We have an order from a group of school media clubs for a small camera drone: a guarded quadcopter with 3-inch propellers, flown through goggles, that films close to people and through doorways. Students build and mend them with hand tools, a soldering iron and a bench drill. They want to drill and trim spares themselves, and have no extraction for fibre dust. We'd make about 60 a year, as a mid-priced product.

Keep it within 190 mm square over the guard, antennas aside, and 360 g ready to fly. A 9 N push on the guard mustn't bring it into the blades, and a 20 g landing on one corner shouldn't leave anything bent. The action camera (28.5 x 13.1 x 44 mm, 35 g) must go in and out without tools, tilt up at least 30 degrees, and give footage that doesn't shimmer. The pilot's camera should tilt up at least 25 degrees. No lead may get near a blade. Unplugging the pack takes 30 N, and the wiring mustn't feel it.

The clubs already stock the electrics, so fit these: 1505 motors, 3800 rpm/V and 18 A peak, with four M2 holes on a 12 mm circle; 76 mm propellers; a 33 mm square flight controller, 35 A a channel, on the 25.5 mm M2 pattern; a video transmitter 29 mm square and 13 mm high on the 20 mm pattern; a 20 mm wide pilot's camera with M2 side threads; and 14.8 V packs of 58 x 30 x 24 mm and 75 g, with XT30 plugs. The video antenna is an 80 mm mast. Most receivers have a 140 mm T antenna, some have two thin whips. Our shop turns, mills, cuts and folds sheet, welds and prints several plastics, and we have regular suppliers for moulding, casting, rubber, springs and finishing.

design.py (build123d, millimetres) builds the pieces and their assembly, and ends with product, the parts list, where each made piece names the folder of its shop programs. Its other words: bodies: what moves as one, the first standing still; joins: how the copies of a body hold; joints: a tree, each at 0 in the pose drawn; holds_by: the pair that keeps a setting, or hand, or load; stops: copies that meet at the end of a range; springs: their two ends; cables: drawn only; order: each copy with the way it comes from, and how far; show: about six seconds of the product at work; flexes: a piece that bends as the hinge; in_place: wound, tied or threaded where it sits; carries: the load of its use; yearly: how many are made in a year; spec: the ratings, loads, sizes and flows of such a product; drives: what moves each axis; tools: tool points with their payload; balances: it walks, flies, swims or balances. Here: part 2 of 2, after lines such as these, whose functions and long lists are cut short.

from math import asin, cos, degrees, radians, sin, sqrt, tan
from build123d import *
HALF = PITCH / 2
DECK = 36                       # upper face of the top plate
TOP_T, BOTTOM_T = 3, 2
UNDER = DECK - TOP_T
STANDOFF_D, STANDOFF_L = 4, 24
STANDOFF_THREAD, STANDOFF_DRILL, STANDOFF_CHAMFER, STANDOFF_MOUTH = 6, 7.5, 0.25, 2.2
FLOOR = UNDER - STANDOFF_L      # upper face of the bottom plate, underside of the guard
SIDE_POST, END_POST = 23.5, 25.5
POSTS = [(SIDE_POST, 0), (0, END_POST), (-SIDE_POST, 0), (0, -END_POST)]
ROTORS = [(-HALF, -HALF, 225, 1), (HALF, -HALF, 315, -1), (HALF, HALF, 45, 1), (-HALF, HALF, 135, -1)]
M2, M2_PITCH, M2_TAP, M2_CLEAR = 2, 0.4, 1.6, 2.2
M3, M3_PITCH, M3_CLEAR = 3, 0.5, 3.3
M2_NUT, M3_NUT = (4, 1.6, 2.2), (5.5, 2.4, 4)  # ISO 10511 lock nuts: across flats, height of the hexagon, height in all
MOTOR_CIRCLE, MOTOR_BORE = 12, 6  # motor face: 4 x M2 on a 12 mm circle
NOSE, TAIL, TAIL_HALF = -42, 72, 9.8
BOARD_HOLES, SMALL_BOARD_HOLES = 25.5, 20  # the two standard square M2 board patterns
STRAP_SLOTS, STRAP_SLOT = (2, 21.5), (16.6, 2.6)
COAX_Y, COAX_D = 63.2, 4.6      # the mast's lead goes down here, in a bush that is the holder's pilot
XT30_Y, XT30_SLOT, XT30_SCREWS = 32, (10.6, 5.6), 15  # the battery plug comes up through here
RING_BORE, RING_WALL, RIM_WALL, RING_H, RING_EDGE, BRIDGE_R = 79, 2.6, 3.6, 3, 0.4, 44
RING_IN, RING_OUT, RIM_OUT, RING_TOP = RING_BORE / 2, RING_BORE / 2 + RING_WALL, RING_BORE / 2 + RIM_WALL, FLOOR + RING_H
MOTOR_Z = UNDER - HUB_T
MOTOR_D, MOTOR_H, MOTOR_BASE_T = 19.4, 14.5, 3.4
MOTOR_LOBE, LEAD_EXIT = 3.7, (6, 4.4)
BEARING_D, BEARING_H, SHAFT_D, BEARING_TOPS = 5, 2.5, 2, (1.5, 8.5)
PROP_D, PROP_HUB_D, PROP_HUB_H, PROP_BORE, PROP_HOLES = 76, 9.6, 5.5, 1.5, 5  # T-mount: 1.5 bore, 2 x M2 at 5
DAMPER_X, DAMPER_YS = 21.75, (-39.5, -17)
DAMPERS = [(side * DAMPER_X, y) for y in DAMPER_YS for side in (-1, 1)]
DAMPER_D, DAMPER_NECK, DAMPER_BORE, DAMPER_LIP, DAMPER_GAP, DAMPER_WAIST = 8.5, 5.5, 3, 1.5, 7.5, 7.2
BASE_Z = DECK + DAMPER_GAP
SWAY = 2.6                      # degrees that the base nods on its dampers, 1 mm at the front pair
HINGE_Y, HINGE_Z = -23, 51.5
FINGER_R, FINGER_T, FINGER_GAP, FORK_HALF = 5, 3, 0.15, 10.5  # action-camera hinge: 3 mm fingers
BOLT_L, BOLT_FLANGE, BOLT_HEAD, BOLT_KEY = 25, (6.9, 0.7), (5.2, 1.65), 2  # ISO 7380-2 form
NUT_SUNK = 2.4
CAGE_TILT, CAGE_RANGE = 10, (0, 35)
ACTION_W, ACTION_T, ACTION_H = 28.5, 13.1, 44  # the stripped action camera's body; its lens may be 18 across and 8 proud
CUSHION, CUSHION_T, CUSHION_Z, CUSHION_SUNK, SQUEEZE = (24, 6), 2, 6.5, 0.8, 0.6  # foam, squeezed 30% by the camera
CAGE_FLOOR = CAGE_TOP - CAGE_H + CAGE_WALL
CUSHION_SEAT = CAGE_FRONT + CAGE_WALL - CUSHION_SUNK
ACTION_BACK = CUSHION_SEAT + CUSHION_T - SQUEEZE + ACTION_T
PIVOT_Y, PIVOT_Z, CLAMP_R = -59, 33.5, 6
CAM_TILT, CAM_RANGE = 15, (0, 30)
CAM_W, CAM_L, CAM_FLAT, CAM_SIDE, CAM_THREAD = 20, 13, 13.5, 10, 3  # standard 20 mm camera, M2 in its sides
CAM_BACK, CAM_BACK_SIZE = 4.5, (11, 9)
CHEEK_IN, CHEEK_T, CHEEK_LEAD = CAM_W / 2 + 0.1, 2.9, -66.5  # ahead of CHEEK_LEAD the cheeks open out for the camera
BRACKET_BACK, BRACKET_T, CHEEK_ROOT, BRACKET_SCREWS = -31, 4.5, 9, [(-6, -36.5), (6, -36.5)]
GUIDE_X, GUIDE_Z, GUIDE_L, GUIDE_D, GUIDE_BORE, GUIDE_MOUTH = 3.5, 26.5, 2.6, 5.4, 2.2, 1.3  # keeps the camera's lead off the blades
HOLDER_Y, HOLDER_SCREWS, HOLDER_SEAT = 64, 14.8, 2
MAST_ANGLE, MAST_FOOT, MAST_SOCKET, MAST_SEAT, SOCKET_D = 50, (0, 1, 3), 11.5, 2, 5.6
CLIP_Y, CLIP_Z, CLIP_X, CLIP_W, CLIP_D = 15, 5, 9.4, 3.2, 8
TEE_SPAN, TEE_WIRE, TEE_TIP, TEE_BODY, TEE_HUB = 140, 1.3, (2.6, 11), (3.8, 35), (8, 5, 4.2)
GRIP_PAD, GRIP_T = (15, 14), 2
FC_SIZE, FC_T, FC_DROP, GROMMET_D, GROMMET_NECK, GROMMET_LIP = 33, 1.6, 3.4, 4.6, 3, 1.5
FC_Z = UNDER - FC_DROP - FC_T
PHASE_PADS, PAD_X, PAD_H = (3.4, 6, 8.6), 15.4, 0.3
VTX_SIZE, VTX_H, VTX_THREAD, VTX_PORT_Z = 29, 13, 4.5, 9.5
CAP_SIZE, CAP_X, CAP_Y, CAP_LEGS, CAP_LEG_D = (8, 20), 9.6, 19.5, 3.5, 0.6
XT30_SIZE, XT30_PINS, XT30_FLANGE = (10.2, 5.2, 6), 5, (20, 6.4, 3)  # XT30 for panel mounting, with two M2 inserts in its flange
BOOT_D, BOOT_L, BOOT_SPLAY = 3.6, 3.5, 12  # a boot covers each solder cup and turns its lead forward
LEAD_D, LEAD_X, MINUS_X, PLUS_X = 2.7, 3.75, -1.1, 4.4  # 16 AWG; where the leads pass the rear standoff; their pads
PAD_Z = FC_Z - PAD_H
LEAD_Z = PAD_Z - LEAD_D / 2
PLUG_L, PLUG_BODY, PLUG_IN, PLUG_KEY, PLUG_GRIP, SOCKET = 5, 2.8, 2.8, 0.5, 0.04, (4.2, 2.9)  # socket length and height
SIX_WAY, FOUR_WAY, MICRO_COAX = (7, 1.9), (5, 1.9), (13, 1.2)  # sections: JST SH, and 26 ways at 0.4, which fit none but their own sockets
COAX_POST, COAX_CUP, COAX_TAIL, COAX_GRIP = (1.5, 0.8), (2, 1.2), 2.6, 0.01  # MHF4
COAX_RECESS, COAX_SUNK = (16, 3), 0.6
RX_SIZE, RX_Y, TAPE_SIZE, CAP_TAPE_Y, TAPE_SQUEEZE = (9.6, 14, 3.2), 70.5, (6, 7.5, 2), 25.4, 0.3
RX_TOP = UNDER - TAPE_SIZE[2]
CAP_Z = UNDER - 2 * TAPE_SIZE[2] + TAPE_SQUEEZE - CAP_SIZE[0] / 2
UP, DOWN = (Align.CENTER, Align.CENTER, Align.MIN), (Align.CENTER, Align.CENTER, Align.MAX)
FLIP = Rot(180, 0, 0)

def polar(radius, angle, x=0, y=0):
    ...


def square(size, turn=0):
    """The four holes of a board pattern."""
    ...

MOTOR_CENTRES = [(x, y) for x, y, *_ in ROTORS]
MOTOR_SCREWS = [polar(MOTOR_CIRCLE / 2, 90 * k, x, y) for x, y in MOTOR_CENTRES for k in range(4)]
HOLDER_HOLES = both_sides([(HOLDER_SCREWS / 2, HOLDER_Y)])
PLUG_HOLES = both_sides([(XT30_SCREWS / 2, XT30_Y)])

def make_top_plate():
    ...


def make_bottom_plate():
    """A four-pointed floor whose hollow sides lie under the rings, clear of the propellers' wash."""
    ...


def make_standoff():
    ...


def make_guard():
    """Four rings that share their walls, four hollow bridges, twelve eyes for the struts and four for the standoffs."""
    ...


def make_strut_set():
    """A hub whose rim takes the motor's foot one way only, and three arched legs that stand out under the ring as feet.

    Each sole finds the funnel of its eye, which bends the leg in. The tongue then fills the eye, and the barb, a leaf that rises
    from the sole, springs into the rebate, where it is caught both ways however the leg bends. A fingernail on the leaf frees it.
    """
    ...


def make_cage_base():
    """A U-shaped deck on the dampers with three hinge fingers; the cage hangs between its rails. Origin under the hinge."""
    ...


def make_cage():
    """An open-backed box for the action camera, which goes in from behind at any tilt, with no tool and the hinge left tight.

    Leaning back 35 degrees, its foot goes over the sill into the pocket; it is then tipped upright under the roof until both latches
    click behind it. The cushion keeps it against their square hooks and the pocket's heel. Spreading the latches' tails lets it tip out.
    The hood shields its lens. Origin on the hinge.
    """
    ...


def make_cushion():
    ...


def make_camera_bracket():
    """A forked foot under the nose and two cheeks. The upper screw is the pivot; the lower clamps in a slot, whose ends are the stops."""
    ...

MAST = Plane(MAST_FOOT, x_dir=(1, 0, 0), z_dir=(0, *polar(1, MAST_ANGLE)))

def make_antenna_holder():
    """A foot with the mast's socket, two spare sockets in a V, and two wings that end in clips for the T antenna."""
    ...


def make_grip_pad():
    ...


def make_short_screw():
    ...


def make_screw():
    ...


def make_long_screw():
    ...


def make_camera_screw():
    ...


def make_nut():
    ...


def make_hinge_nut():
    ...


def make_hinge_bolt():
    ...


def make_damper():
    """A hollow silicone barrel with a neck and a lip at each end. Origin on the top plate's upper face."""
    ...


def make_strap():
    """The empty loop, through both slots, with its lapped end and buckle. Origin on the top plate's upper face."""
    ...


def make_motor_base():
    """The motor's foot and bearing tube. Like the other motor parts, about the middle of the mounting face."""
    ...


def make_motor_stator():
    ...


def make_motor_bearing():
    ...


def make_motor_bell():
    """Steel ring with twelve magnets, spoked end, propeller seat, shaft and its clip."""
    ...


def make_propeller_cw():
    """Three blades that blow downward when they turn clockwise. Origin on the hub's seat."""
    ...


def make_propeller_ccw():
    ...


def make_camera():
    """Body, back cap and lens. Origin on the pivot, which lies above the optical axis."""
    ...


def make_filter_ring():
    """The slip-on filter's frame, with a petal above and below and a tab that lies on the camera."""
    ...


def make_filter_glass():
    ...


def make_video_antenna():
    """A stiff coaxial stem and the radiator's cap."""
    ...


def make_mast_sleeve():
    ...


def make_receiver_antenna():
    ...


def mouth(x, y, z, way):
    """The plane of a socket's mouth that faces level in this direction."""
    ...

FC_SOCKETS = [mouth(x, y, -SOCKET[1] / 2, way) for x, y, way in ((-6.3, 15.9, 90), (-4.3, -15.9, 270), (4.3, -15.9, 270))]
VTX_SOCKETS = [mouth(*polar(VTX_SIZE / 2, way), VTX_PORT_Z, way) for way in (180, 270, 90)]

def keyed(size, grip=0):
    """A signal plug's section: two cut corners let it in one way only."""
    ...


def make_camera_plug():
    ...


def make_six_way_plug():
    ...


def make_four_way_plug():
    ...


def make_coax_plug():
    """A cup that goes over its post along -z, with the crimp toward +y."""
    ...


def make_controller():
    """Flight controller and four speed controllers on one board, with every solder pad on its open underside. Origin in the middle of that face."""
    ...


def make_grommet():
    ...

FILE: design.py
def make_capacitor():
    """Lies along +y from the end with the legs, which are bent up to their pads."""
    rise, reach, leg = PAD_Z - CAP_Z, CAP_Y - PAD_X + 0.2, CAP_LEG_D
    with BuildPart() as can:
        with BuildSketch(Plane.XZ):
            Circle(CAP_SIZE[0] / 2)
        extrude(amount=-CAP_SIZE[1])
        fillet(can.edges().filter_by(GeomType.CIRCLE), 0.6)
        with BuildSketch(Plane.YZ.offset(-CAP_LEGS / 2), Plane.YZ.offset(CAP_LEGS / 2)):
            Polygon((0, leg / 2), (-leg, leg / 2), (-reach / 2, rise), (-reach, rise), (-reach, rise - leg), (-reach / 2 - leg / 2, rise - leg),
                    (-1.5 * leg, -leg / 2), (0, -leg / 2), align=None)
        extrude(amount=leg / 2, both=True)
    return can.part


BOOTS = [mouth(side * XT30_PINS / 2, 0, LEAD_Z - UNDER, 270 + side * BOOT_SPLAY) for side in (-1, 1)]


def make_battery_plug():
    """Mouth up, minus at the bevelled end. Its flange lies under the top plate, which takes the pull of unplugging. Origin on the flange."""
    wide, thick, high = XT30_SIZE
    with BuildPart() as plug:
        with BuildSketch():
            RectangleRounded(*XT30_FLANGE[:2], 2.5)
            with GridLocations(XT30_SCREWS, 0, 2, 1):
                Circle(M2 / 2, mode=Mode.SUBTRACT)
        extrude(amount=-XT30_FLANGE[2])
        with BuildSketch() as face:
            Rectangle(wide, thick)
            chamfer(face.vertices().group_by(Axis.X)[0], 1.4)
            fillet(face.vertices().group_by(Axis.X)[-1], 1)
        extrude(amount=high)
        with BuildSketch(Plane.XY.offset(high)):
            SlotOverall(wide - 1.4, thick - 1.2)
            with GridLocations(XT30_PINS, 0, 2, 1):
                Circle(1, mode=Mode.SUBTRACT)
        extrude(amount=-high, mode=Mode.SUBTRACT)
        with GridLocations(XT30_PINS, 0, 2, 1):
            Cylinder(BOOT_D / 2, UNDER - LEAD_Z + BOOT_D / 2, align=DOWN)
        with BuildSketch(*BOOTS):
            Circle(BOOT_D / 2 - 0.2)
        extrude(amount=BOOT_L)
    return plug.part


def make_video_unit():
    """Transmitter in a finned case, with the supply's socket, the camera's socket and the antenna's post in three of its sides."""
    with BuildPart() as unit:
        with BuildSketch():
            RectangleRounded(VTX_SIZE, VTX_SIZE, 2.5)
        extrude(amount=VTX_H)
        with Locations((0, 0, VTX_H)), GridLocations(2.4, 0, 9, 1):
            Box(1.2, VTX_SIZE - 6, 1, align=DOWN, mode=Mode.SUBTRACT)
        for socket, size in zip(VTX_SOCKETS, (SIX_WAY, MICRO_COAX)):
            extrude(socket * keyed(size), amount=-PLUG_IN, mode=Mode.SUBTRACT)
        with Locations(VTX_SOCKETS[2].offset(-COAX_SUNK)):
            Box(*COAX_RECESS, COAX_SUNK, align=UP, mode=Mode.SUBTRACT)
            Cylinder(COAX_POST[0] / 2, COAX_POST[1], align=UP)
        with GridLocations(SMALL_BOARD_HOLES, SMALL_BOARD_HOLES, 2, 2):
            Cylinder(M2 / 2, VTX_THREAD + 0.5, align=UP, mode=Mode.SUBTRACT)
    return unit.part


def make_receiver():
    with BuildPart() as receiver:
        Box(*RX_SIZE, align=DOWN)
        fillet(receiver.edges().filter_by(Axis.Y), 0.8)
    return receiver.part


def make_foam_tape():
    with BuildPart() as tape:
        Box(*TAPE_SIZE, align=DOWN)
    return tape.part


# ---------------------------------------------------------------- places
CAGE_AT = Pos(0, HINGE_Y, HINGE_Z) * Rot(-CAGE_TILT, 0, 0)
CAMERA_AT = Pos(0, PIVOT_Y, PIVOT_Z) * Rot(-CAM_TILT, 0, 0)
HOLDER_AT = Pos(0, HOLDER_Y, DECK)
MAST_AT = HOLDER_AT * MAST.offset(MAST_SEAT).location
MOTORS_AT = [Pos(x, y, MOTOR_Z) * Rot(0, 0, out) for x, y, out, _ in ROTORS]
ROTORS_AT = [Pos(x, y, MOTOR_Z) * Rot(0, 0, out + 180) for x, y, out, _ in ROTORS]
PROPS_AT = [at * Pos(0, 0, -MOTOR_H) for at in ROTORS_AT]
VTX_AT = Pos(0, 0, FLOOR) * Rot(0, 0, 45)
RECEIVER_PLUG, VIDEO_PLUG = (Pos(0, 0, FC_Z) * socket.location for socket in FC_SOCKETS[:2])
SUPPLY_PLUG, CAMERA_PLUG, MAST_POST = (VTX_AT * socket.location for socket in VTX_SOCKETS)
MAST_PLUG = MAST_POST * Pos(0, 0, -COAX_SUNK) * Rot(0, 0, 90)
XT30_AT = Pos(0, XT30_Y, UNDER)

if __name__ == "__main__":
    screw, short_screw, long_screw, camera_screw, m2_nut = make_screw(), make_short_screw(), make_long_screw(), make_camera_screw(), make_nut()
    standoff, strut_set, damper, grommet = make_standoff(), make_strut_set(), make_damper(), make_grommet()
    motor_base, stator, bearing, bell = make_motor_base(), make_motor_stator(), make_motor_bearing(), make_motor_bell()
    propeller_ccw, propeller_cw, six_way_plug = make_propeller_ccw(), make_propeller_cw(), make_six_way_plug()
    foam_tape = make_foam_tape()
    assembly = Compound(children=[
        Pos(0, 0, UNDER) * make_top_plate(),  # Top plate-1
        Pos(0, 0, FLOOR - BOTTOM_T) * make_bottom_plate(),  # Bottom plate-1
        *[Pos(x, y, FLOOR) * standoff for x, y in POSTS],  # Standoff
        Pos(0, 0, FLOOR) * make_guard(),  # Guard-1
        *[Pos(x, y) * Rot(0, 0, out) * strut_set for x, y, out, _ in ROTORS],  # Strut set
        *[Pos(x, y, DECK) * damper for x, y in DAMPERS],  # Damper
        Pos(0, HINGE_Y, BASE_Z) * make_cage_base(),  # Cage base-1
        CAGE_AT * make_cage(),  # Cage-1
        CAGE_AT * Pos(0, CUSHION_SEAT, CUSHION_Z) * Rot(-90, 0, 0) * make_cushion(),  # Cushion-1
        Pos(-FORK_HALF, HINGE_Y, HINGE_Z) * Rot(0, -90, 0) * make_hinge_bolt(),  # Hinge bolt-1
        Pos(FORK_HALF - NUT_SUNK, HINGE_Y, HINGE_Z) * Rot(0, 90, 0) * make_hinge_nut(),  # Hinge nut-1
        Pos(0, 0, 0) * make_camera_bracket(),  # Camera bracket-1
        CAMERA_AT * make_camera(),  # Camera-1
        CAMERA_AT * make_filter_ring(),  # Filter ring-1
        CAMERA_AT * make_filter_glass(),  # Filter glass-1
        *[CAMERA_AT * Pos(side * (CHEEK_IN + CHEEK_T), 0, z) * Rot(0, side * 90, 0) * camera_screw for z in (0, -CLAMP_R) for side in (-1, 1)],  # Camera screw
        HOLDER_AT * make_antenna_holder(),  # Antenna holder-1
        MAST_AT * make_video_antenna(),  # Video antenna-1
        MAST_AT * make_mast_sleeve(),  # Mast sleeve-1
        HOLDER_AT * Pos(0, CLIP_Y, CLIP_Z) * make_receiver_antenna(),  # Receiver antenna-1
        Pos(0, 0, DECK) * make_strap(),  # Strap-1
        Pos(0, sum(STRAP_SLOTS) / 2, DECK) * make_grip_pad(),  # Grip pad-1
        *[at * motor_base for at in MOTORS_AT],  # Motor base
        *[at * stator for at in MOTORS_AT],  # Motor stator
        *[at * Pos(0, 0, -z) * bearing for at in MOTORS_AT for z in BEARING_TOPS],  # Motor bearing
        *[at * bell for at in ROTORS_AT],  # Motor bell
        *[at * propeller_ccw for at in PROPS_AT[0::2]],  # Propeller CCW
        *[at * propeller_cw for at in PROPS_AT[1::2]],  # Propeller CW
        Pos(0, 0, FC_Z) * make_controller(),  # Controller-1
        *[Pos(x, y, FC_Z) * grommet for x, y in square(BOARD_HOLES)],  # Grommet
        Pos(CAP_X, CAP_Y, CAP_Z) * make_capacitor(),  # Capacitor-1
        XT30_AT * make_battery_plug(),  # Battery plug-1
        VTX_AT * make_video_unit(),  # Video unit-1
        *[at * six_way_plug for at in (VIDEO_PLUG, SUPPLY_PLUG)],  # Six-way plug
        CAMERA_PLUG * make_camera_plug(),  # Camera plug-1
        RECEIVER_PLUG * make_four_way_plug(),  # Four-way plug-1
        MAST_PLUG * make_coax_plug(),  # Coax plug-1
        Pos(0, TAIL - TAPE_SIZE[1] / 2, UNDER) * foam_tape,  # Foam tape-1
        Pos(CAP_X, CAP_TAPE_Y, UNDER) * Rot(0, 0, 90) * foam_tape,  # Foam tape-2
        Pos(CAP_X, CAP_TAPE_Y, UNDER - TAPE_SIZE[2]) * Rot(0, 0, 90) * foam_tape,  # Foam tape-3
        Pos(0, RX_Y, RX_TOP) * make_receiver(),  # Receiver-1
        *[Pos(x, y, DECK) * screw for x, y in MOTOR_SCREWS],  # Motor screw
        *[at * Pos(0, side * PROP_HOLES / 2, -PROP_HUB_H) * FLIP * screw for at in PROPS_AT for side in (-1, 1)],  # Propeller screw
        *[Pos(x, y, DECK) * screw for x, y in POSTS],  # Top screw
        *[Pos(x, y, FLOOR - BOTTOM_T) * FLIP * short_screw for x, y in POSTS],  # Bottom screw
        *[Pos(x, y, FLOOR - BOTTOM_T) * FLIP * short_screw for x, y in square(SMALL_BOARD_HOLES, 45)],  # Video screw
        *[Pos(x, y, DECK) * long_screw for x, y in square(BOARD_HOLES)],  # Controller screw
        *[Pos(x, y, DECK) * short_screw for x, y in PLUG_HOLES],  # Plug screw
        *[Pos(x, y, DECK) * screw for x, y in BRACKET_SCREWS],  # Bracket screw
        *[Pos(x, y, DECK + HOLDER_SEAT) * screw for x, y in HOLDER_HOLES],  # Holder screw
        *[Pos(x, y, FC_Z - GROMMET_LIP) * FLIP * m2_nut for x, y in square(BOARD_HOLES)],  # Nut
        *[Pos(x, y, UNDER - BRACKET_T + M2_NUT[2]) * Rot(0, 0, 30) * FLIP * m2_nut for x, y in BRACKET_SCREWS],  # Nut
        *[Pos(x, y, UNDER) * Rot(0, 0, 30) * FLIP * m2_nut for x, y in HOLDER_HOLES],  # Nut
    ])


# ---------------------------------------------------------------- product
def copies(name, *numbers):
    return [f"{name}-{n}" for n in numbers]


def upto(name, count):
    return copies(name, *range(1, count + 1))


def thread(male, d, start, end, pitch=M2_PITCH):
    return {"male": male, "d": d, "pitch": pitch, "from": list(start), "to": list(end)}


def bought(name, finish, material, grams, **more):
    return {"bought": name, "finish": finish, "material": material, "grams": grams, **more}


def printed(folder):
    return {"folder": folder, "material": "PA12", "finish": "#1b1b1c plastic"}


def button(length, finish="blackened steel", lock="thread lock patch"):
    return bought(f"button head socket screw M2x{length}, {lock}", finish, "steel", round(0.07 + 0.02 * length, 2), threads=[thread(True, M2, (0, 0, 0), (0, 0, -length))])


def cable(d, finish, *points):
    """Each point is (place, direction) on the frame, or (body, place, direction)."""
    return {"d": d, "finish": finish, "through": [[p[0] if len(p) == 3 else "frame", list(p[-2]), list(p[-1])] for p in points]}


def at(place, *point):
    return tuple((place * Pos(*point)).position)


def facing(place, sign=1):
    return list(Plane(place).z_dir * sign)


def wire_end(plug, sign=1):
    """The back of a plug, and the way out of it (1) or into it (-1)."""
    return at(plug, 0, 0, PLUG_L - PLUG_IN), facing(plug, sign)


def phase_wire(x, y, k):
    """One of a motor's three wires: from its base, under the arm, to its pad under the controller."""
    sx, sy, lane = x / HALF, y / HALF, (k - 1) * 1.4
    lead = HALF - (MOTOR_CIRCLE + LEAD_EXIT[0]) / 2 / sqrt(2)
    arm = (27.5 - lane * 0.8, 25.5 + lane * 0.6, 30.6) if y > 0 else (26.5 - lane * 0.8, 25 + lane * 0.6, 29.2)
    way = [((lead - lane * 0.7, lead + lane * 0.7, MOTOR_Z - MOTOR_BASE_T / 2), (-1, -1, 0)), (arm, (-0.6, -0.8, -0.05)),
           ((23.3 - lane, 13.8, 27.8), (-0.2, -1, -0.15)), ((PAD_X + 0.6, PHASE_PADS[k], PAD_Z - 0.65), (-1, -0.1, 0))]
    return cable(1.3, "black rubber", *[((sx * p[0], sy * p[1], p[2]), (sx * w[0], sy * w[1], w[2])) for p, w in way])


def battery_lead(side, pad_x, finish):
    """From a boot of the plug, past the rear standoff, to its pad under the controller."""
    boot = XT30_AT * BOOTS[side > 0].location
    return cable(LEAD_D, finish, (at(boot, 0, 0, BOOT_L), facing(boot)), ((side * LEAD_X, END_POST - 0.5, LEAD_Z), (0, -1, 0)),
                 ((pad_x, PAD_X, LEAD_Z), (2 * (pad_x - side * LEAD_X), PAD_X - END_POST, 0)))


MAST_ANTENNA = "5.8 GHz video antenna, 80 mm mast in a soft sleeve"
MOTOR = "brushless outrunner motor 1505, 3800 rpm/V, 4S, 18 A"
CAMERA = "digital FPV camera 20 mm with ND filter"
FROM_ABOVE, FROM_BELOW = {"from": [0, 0, 1], "travel": 30}, {"from": [0, 0, -1], "travel": 40}


def motor_parts(n):
    return [f"Motor base-{n}", f"Motor stator-{n}", *copies("Motor bearing", 2 * n - 1, 2 * n), f"Motor bell-{n}"]


PROPELLERS = ["Propeller CCW-1", "Propeller CW-1", "Propeller CCW-2", "Propeller CW-2"]
ROTOR_NAMES = ["front right rotor", "front left rotor", "rear left rotor", "rear right rotor"]

product = {
    "name": "3-inch FPV cinewhoop",
    "yearly": 60,
    "balances": True,
    "pieces": {
        "Top plate": {"folder": "top_plate", "material": "aluminium 7075-T6", "finish": "black anodised"},
        "Bottom plate": {"folder": "bottom_plate", "material": "aluminium 7075-T6", "finish": "black anodised"},
        "Standoff": {"folder": "standoff", "material": "aluminium 7075-T6", "finish": "black anodised",
                     "threads": [thread(False, M2, (0, 0, 0), (0, 0, STANDOFF_THREAD)), thread(False, M2, (0, 0, STANDOFF_L), (0, 0, STANDOFF_L - STANDOFF_THREAD))]},
        "Guard": printed("guard"),
        "Strut set": printed("strut_set"),
        "Cage base": printed("cage_base"),
        "Cage": printed("cage"),
        "Camera bracket": printed("camera_bracket"),
        "Antenna holder": printed("antenna_holder"),
        "Grip pad": {"folder": "grip_pad", "material": "rubber", "finish": "black rubber"},
        "Cushion": {"folder": "cushion", "material": "foam", "finish": "black rubber"},
        "Damper": bought("silicone damper ball 9 mm", "black rubber", "silicone", 0.6),
        "Grommet": bought("silicone board grommet M2", "black rubber", "silicone", 0.1),
        "Strap": bought("hook-and-loop battery strap 16 x 150", "black fabric", "fabric", 2),
        "Foam tape": bought("double-sided foam tape 2 mm", "black rubber", "foam", 0.05),
        "Motor base": bought(MOTOR, "#1c1c1e paint", "aluminium", 1.4,
                             threads=[thread(False, M2, (x, y, 0), (x, y, -MOTOR_BASE_T)) for x, y in square(MOTOR_CIRCLE / sqrt(2))]),
        "Motor stator": bought(MOTOR, "copper", "steel", 5.2),
        "Motor bearing": bought(MOTOR, "steel", "steel", 0.2),
        "Motor bell": bought(MOTOR, "#1c1c1e paint", "steel", 5.2,
                             threads=[thread(False, M2, (0, y, -MOTOR_H), (0, y, -MOTOR_H + 3)) for y in (-PROP_HOLES / 2, PROP_HOLES / 2)]),
        "Propeller CCW": bought("propeller 76 mm, 3 blades, T-mount, anticlockwise", "clear", "PC", 1.3),
        "Propeller CW": bought("propeller 76 mm, 3 blades, T-mount, clockwise", "clear", "PC", 1.3),
        "Controller": bought("flight controller with 4-in-1 ESC 35 A, 2-6S, 25.5 x 25.5, 5 V 2.5 A regulator", "#14161a plastic", "FR4", 8.5),
        "Capacitor": bought("low-ESR capacitor 470 uF 35 V", "black plastic", "aluminium", 2),
        "Battery plug": bought("XT30 panel-mount battery connector 30 A, flange with M2 inserts", "black plastic", "PA6", 2,
                               threads=[thread(False, M2, (x, 0, 0), (x, 0, -XT30_FLANGE[2])) for x, _ in PLUG_HOLES]),
        "Video unit": bought("digital video transmitter 5.8 GHz, 7-26 V 8 W, 20 x 20", "dark grey paint", "aluminium", 19,
                             threads=[thread(False, M2, (x, y, 0), (x, y, VTX_THREAD)) for x, y in square(SMALL_BOARD_HOLES)]),
        "Camera": bought(CAMERA, "#2c2d2f plastic", "aluminium", 11,
                         threads=[thread(False, M2, (s * CAM_W / 2, 0, z), (s * (CAM_W / 2 - CAM_THREAD), 0, z)) for s in (-1, 1) for z in (0, -CLAMP_R)]),
        "Filter ring": bought(CAMERA, "#1c1c1e paint", "aluminium", 1.2),
        "Filter glass": bought(CAMERA, "#3a3634 plastic", "glass", 0.4),
        "Six-way plug": bought("JST SH plug, 6 ways", "white plastic", "PA6", 0.1),
        "Four-way plug": bought("JST SH plug, 4 ways", "white plastic", "PA6", 0.1),
        "Camera plug": bought("micro-coaxial plug, 26 ways at 0.4, with side locks", "black plastic", "PA6", 0.2),
        "Coax plug": bought("MHF4 coaxial plug", "brass", "brass", 0.02),
        "Receiver": bought("radio receiver 900 MHz, 5 V 0.5 W", "black plastic", "FR4", 1),
        "Video antenna": bought(MAST_ANTENNA, "black plastic", "ABS", 3.1),
        "Mast sleeve": bought(MAST_ANTENNA, "black rubber", "TPE", 0.4),
        "Receiver antenna": bought("900 MHz T antenna, soft overmould", "black rubber", "TPE", 3.4),
        # One kind of M2 x 8 serves all five places. Its lock is a nylon patch, since adhesive cracks the propellers' hubs.
        **{name: button(8, lock="nylon patch") for name in ("Motor screw", "Propeller screw", "Top screw", "Bracket screw", "Holder screw")},
        **{name: button(6) for name in ("Bottom screw", "Video screw", "Plug screw")},
        "Controller screw": button(12),
        "Camera screw": button(5, "stainless steel"),
        "Nut": {"bought": "ISO10511 M2"},
        "Hinge bolt": bought(f"flanged button head socket screw M3x{BOLT_L}", "stainless steel", "stainless steel 304", 1.5,
                             threads=[thread(True, M3, (0, 0, 0), (0, 0, -BOLT_L), M3_PITCH)]),
        "Hinge nut": {"bought": "ISO10511 M3", "finish": "blackened steel"},
    },
    "bodies": {
        "frame": ["Top plate-1"],
        **{name: [f"Motor bell-{k + 1}", PROPELLERS[k], *copies("Propeller screw", 2 * k + 1, 2 * k + 2)] for k, name in enumerate(ROTOR_NAMES)},
        "camera": ["Camera-1", "Filter ring-1", "Filter glass-1", *upto("Camera screw", 4)],
        "platform": ["Cage base-1", "Hinge bolt-1", "Hinge nut-1"],
        "cage": ["Cage-1", "Cushion-1"],
    },
    "joins": [
        *[[strut, "Guard-1", "snap"] for strut in upto("Strut set", 4)],
        # Each soft lip is pulled through its hole and opens behind it
        *[[damper, plate, "snap"] for damper in upto("Damper", 4) for plate in ("Top plate-1", "Cage base-1")],
        ["Mast sleeve-1", "Antenna holder-1", "press"],
        ["Receiver antenna-1", "Antenna holder-1", "snap"],
        ["Grip pad-1", "Top plate-1", "glue"],
        ["Cushion-1", "Cage-1", "glue"],
        # The tape holds by its own adhesive, and peels off
        *[[tape, "Top plate-1", "glue"] for tape in upto("Foam tape", 2)],
        ["Receiver-1", "Foam tape-1", "glue"],
        ["Foam tape-3", "Foam tape-2", "glue"],
        ["Capacitor-1", "Foam tape-3", "glue"],
        ["Capacitor-1", "Controller-1", "solder"],
        # The plugs click in on their own ribs and spring contacts, and pull out by hand
        *[[plug, "Controller-1", "press"] for plug in ("Six-way plug-1", "Four-way plug-1")],
        *[[plug, "Video unit-1", "press"] for plug in ("Six-way plug-2", "Camera plug-1", "Coax plug-1")],
        # The strap runs through two slots and its buckle, and closes by hook and loop
        ["Strap-1", "Top plate-1", "tie"],
    ],
    "joints": [
        *[{"name": name, "type": "hinge", "on": "frame", "moves": name, "at": [x, y, MOTOR_Z - sum(BEARING_TOPS) / 2], "axis": [0, 0, spin]}
          for name, (x, y, _, spin) in zip(ROTOR_NAMES, ROTORS)],
        {"name": "camera tilt", "type": "hinge", "on": "frame", "moves": "camera", "at": [0, PIVOT_Y, PIVOT_Z], "axis": [-1, 0, 0],
         "range": [end - CAM_TILT for end in CAM_RANGE], "holds_by": ["Camera screw-3", "Camera bracket-1"]},
        {"name": "suspension", "type": "hinge", "on": "frame", "moves": "platform", "at": [DAMPER_X, DAMPER_YS[1], DECK + DAMPER_GAP / 2], "axis": [-1, 0, 0],
         "range": [-SWAY, SWAY], "flexes": "Damper-4"},
        {"name": "cage tilt", "type": "hinge", "on": "platform", "moves": "cage", "at": [0, HINGE_Y, HINGE_Z], "axis": [-1, 0, 0],
         "range": [end - CAGE_TILT for end in CAGE_RANGE], "holds_by": ["Cage-1", "Cage base-1"]},
    ],
    "springs": [{"copy": damper, "from": ["frame", [x, y, DECK]], "to": ["platform", [x, y, BASE_Z]]} for damper, (x, y) in zip(upto("Damper", 3), DAMPERS)],
    "stops": [
        *[{"joint": "camera tilt", "at": end - CAM_TILT, "between": ["Camera screw-3", "Camera bracket-1"]} for end in CAM_RANGE],
        *[{"joint": "cage tilt", "at": end - CAGE_TILT, "between": ["Cage-1", "Cage base-1"]} for end in CAGE_RANGE],
    ],
    # Direct drive at 2.5 mN m/A: 10 A rated, 18 A peak; 3800 rpm/V x 14.8 V = 56,000 rpm unloaded.
    # Hovering at 320 g asks 0.78 N and 0.006 N m of each rotor; at 40,000 rpm each gives about 4 N for 0.031 N m.
    "drives": [{"joint": name, "by": [f"Motor stator-{k + 1}", f"Motor bell-{k + 1}"], "rated": 0.025, "peak": 0.045, "speed": 336000, "brake": False}
               for k, name in enumerate(ROTOR_NAMES)],
    # Put in before each flight: a stripped action camera in the cage; a 4S 650 mAh pack, 58 x 30 x 24, crosswise under the strap.
    "tools": [{"on": "Cage-1", "at": list(at(CAGE_AT, 0, ACTION_BACK - ACTION_T / 2, CAGE_FLOOR + ACTION_H / 2)), "payload_kg": 0.035},
              {"on": "Top plate-1", "at": [0, sum(STRAP_SLOTS) / 2, DECK + GRIP_T + 12], "payload_kg": 0.075}],
    # Pack and action camera in a 20 g landing.
    "carries": [{"on": ["Grip pad-1"], "newtons": 15}, {"on": ["Cage-1"], "newtons": 7}],

    # Rails and signals:
    #   The channels step the pack's volts down, so it gives less than the windings carry: 5 A in hover; 30 A with all four motors at their
    #   rated 10 A (36,000 rpm, 74% duty); 36 A with all four at 18 A, spinning up from hover (49% duty). Flat out they would ask 45 A.
    #   Each motor, 18 A peak: one 35 A channel of the controller, three 24 AWG wires. Back-EMF commutation and active braking: no encoder, no brake.
    #   14.8 V, 0.6 A: video unit, with ground and two serial lines, by a six-way lead. It feeds the camera, and takes its video, by a 26-way micro-coaxial bundle.
    #   5 V, 2.5 A regulator: receiver (0.1 A, four-way lead with its serial lines), inertial sensor, and a free socket for the action camera.
    #   Antennas: one coaxial lead each, from the video unit and from the receiver.
    #   Protection: such craft have no fuse; by its shunt the controller holds the pack to 45 A, and to 30 A after 5 s; it cuts a stalled motor and warns at 3.5 V a cell.
    #   Stop: the radio's arming switch or loss of signal cuts all four channels; pulling the pack's plug up out of the XT30 isolates the craft.
    "cables": [
        *[phase_wire(x, y, k) for x, y in MOTOR_CENTRES for k in range(3)],
        battery_lead(1, PLUS_X, "red rubber"),
        battery_lead(-1, MINUS_X, "black rubber"),
        cable(1, "grey rubber", wire_end(VIDEO_PLUG), ((-8.2, -22, 25.2), (-1, 0, -0.55)), ((-13.8, -17.6, 20.6), (-0.35, 1, -0.65)), wire_end(SUPPLY_PLUG, -1)),
        cable(1.8, "black rubber", wire_end(CAMERA_PLUG), ((14.1, -19, 21.2), (-0.3, -1, 0.7)), ((5.9, -25.8, 26.2), (-1, -0.95, 0.05)),
              ((GUIDE_X, BRACKET_BACK - GUIDE_L / 2, GUIDE_Z), (0, -1, 0)), ((1.9, -41, 26.1), (-0.55, -1, -0.1)),
              ("camera", at(CAMERA_AT, 0, CAM_L / 2 + CAM_BACK, -CLAMP_R / 2), (0, *polar(-1, -CAM_TILT)))),
        cable(1.1, "black rubber", (at(MAST_PLUG, 0, COAX_TAIL, COAX_CUP[1] / 2), (1, 1, 0)), ((-4.8, 23, 20), (0.15, 1, 0.2)), ((-1.8, 45, 24), (0.15, 1, 0.2)),
              ((0, COAX_Y - 3.2, UNDER - 4), (0, 0.7, 0.7)), ((0, COAX_Y - 0.1, UNDER + TOP_T / 2), (0, 0.3, 0.95)), (at(MAST_AT, 0, 0, 0), (0, *polar(1, MAST_ANGLE)))),
        cable(1.6, "grey rubber", wire_end(RECEIVER_PLUG), ((-6.6, XT30_Y, 27.5), (0, 1, 0.1)), ((-5.8, 46, 29.5), (0.1, 1, 0.05)),
              ((-2.6, RX_Y - RX_SIZE[1] / 2, RX_TOP - RX_SIZE[2] / 2), (0, 1, 0))),
        cable(1.1, "black rubber", ((0, RX_Y + RX_SIZE[1] / 2, RX_TOP - RX_SIZE[2] / 2), (0, 1, 0)),
              ((0, 81.5, 29.4), (0, 1, 0)), ((0, 87, 35.2), (0, 0, 1)), ((0, HOLDER_Y + CLIP_Y + TEE_HUB[1] / 2, DECK + CLIP_Z), (0, -1, 0))),
    ],
    "order": [
        {"put": ["Top plate-1"]},
        {"put": upto("Damper", 4), **FROM_ABOVE},
        {"put": ["Grip pad-1"], **FROM_ABOVE},
        {"put": ["Camera bracket-1"], **FROM_BELOW},
        {"put": copies("Nut", 5, 6), **FROM_BELOW},
        {"put": upto("Bracket screw", 2), **FROM_ABOVE},
        # The camera goes in before the front legs stand in line with its screws; later a bent key frees it for tilting.
        {"put": ["Camera-1", "Filter ring-1", "Filter glass-1"], "from": [0, -1, 0], "travel": 40},
        {"put": copies("Camera screw", 1, 3), "from": [-1, 0, 0], "travel": 8},
        {"put": copies("Camera screw", 2, 4), "from": [1, 0, 0], "travel": 8},
        {"put": ["Antenna holder-1"], **FROM_ABOVE},
        {"put": upto("Holder screw", 2), **FROM_ABOVE},
        {"put": copies("Nut", 7, 8), **FROM_BELOW},
        *[step for n in (1, 2, 3, 4) for step in (
            {"put": [f"Strut set-{n}"], **FROM_BELOW},
            {"put": motor_parts(n), **FROM_BELOW},
            {"put": copies("Motor screw", *range(4 * n - 3, 4 * n + 1)), **FROM_ABOVE})],
        {"put": ["Strap-1"], "in_place": "threaded"},
        {"put": ["Battery plug-1"], **FROM_BELOW},
        {"put": upto("Plug screw", 2), **FROM_ABOVE},
        {"put": upto("Foam tape", 2), **FROM_BELOW},
        {"put": ["Foam tape-3"], **FROM_BELOW},
        {"group": "controller", "steps": [
            {"put": ["Controller-1"]},
            {"put": upto("Grommet", 4), **FROM_ABOVE}]},
        {"put": ["@controller"], **FROM_BELOW},
        {"put": upto("Controller screw", 4), **FROM_ABOVE},
        {"put": upto("Nut", 4), **FROM_BELOW},
        # With the frame on its back all pads lie open: the capacitor, the motor wires and the battery leads are soldered on now.
        {"put": ["Capacitor-1"], **FROM_BELOW},
        {"put": ["Receiver-1"], **FROM_BELOW},
        *[{"put": [plug], "from": facing(place), "travel": 6} for plug, place in (("Six-way plug-1", VIDEO_PLUG), ("Four-way plug-1", RECEIVER_PLUG))],
        {"put": upto("Standoff", 4), **FROM_BELOW},
        {"put": upto("Top screw", 4), **FROM_ABOVE},
        {"put": ["Video antenna-1", "Mast sleeve-1"], "from": [0, *polar(1, MAST_ANGLE)], "travel": 30},
        {"put": ["Receiver antenna-1"], "from": [0, 1, 0], "travel": 15},
        # One straight push: the twelve soles stand over their funnels, and the legs give 2 mm until the barbs click.
        {"put": ["Guard-1"], **FROM_BELOW},
        {"group": "floor", "steps": [
            {"put": ["Bottom plate-1"]},
            {"put": ["Video unit-1"], **FROM_ABOVE},
            {"put": upto("Video screw", 4), **FROM_BELOW}]},
        {"put": ["@floor"], **FROM_BELOW},
        {"put": upto("Bottom screw", 4), **FROM_BELOW},
        # The video unit's three plugs go on with the floor in place, each reached through a ring, and come off before the floor does.
        *[{"put": [plug], "from": facing(place), "travel": 6}
          for plug, place in (("Six-way plug-2", SUPPLY_PLUG), ("Camera plug-1", CAMERA_PLUG), ("Coax plug-1", MAST_PLUG))],
        {"put": ["Cage base-1"], **FROM_ABOVE},
        {"group": "cage", "steps": [
            {"put": ["Cage-1"]},
            {"put": ["Cushion-1"], "from": [0, *polar(1, -CAGE_TILT)], "travel": 30}]},
        {"put": ["@cage"], "from": [0, *polar(1, 90 - CAGE_TILT)], "travel": 40},
        {"put": ["Hinge nut-1"], "from": [1, 0, 0], "travel": 20},
        {"put": ["Hinge bolt-1"], "from": [-1, 0, 0], "travel": 30},
        {"put": PROPELLERS, **FROM_BELOW},
        {"put": upto("Propeller screw", 8), **FROM_BELOW},
    ],
    "show": [
        {"move": {"camera tilt": 15, "cage tilt": 20}, "seconds": 0.8},
        {"move": {"camera tilt": -12, "cage tilt": -8}, "seconds": 0.8},
        {"move": {"camera tilt": 0, "cage tilt": 0}, "seconds": 0.6},
        {"move": {**{name: 360 for name in ROTOR_NAMES}, "suspension": 2}, "seconds": 1},
        {"move": {**{name: 2160 for name in ROTOR_NAMES}, "suspension": -2}, "seconds": 1.5, "steady": True},
        {"move": {**{name: 3960 for name in ROTOR_NAMES}, "suspension": 0}, "seconds": 1.5, "steady": True},
    ],
    # Loads: a firm push on the rim between two legs, and the pull that parts the battery's plug.
    "spec": {"grams": 185, "volts": 14.8,
             "loads": [{"on": "Guard-1", "newtons": 9, "way": [1, 0, 0], "at": [-HALF - RIM_OUT, -HALF, FLOOR + RING_H / 2]},
                       {"on": "Battery plug-1", "newtons": 30, "way": [0, 0, 1], "at": [0, XT30_Y, UNDER + XT30_SIZE[2]]}]},
}
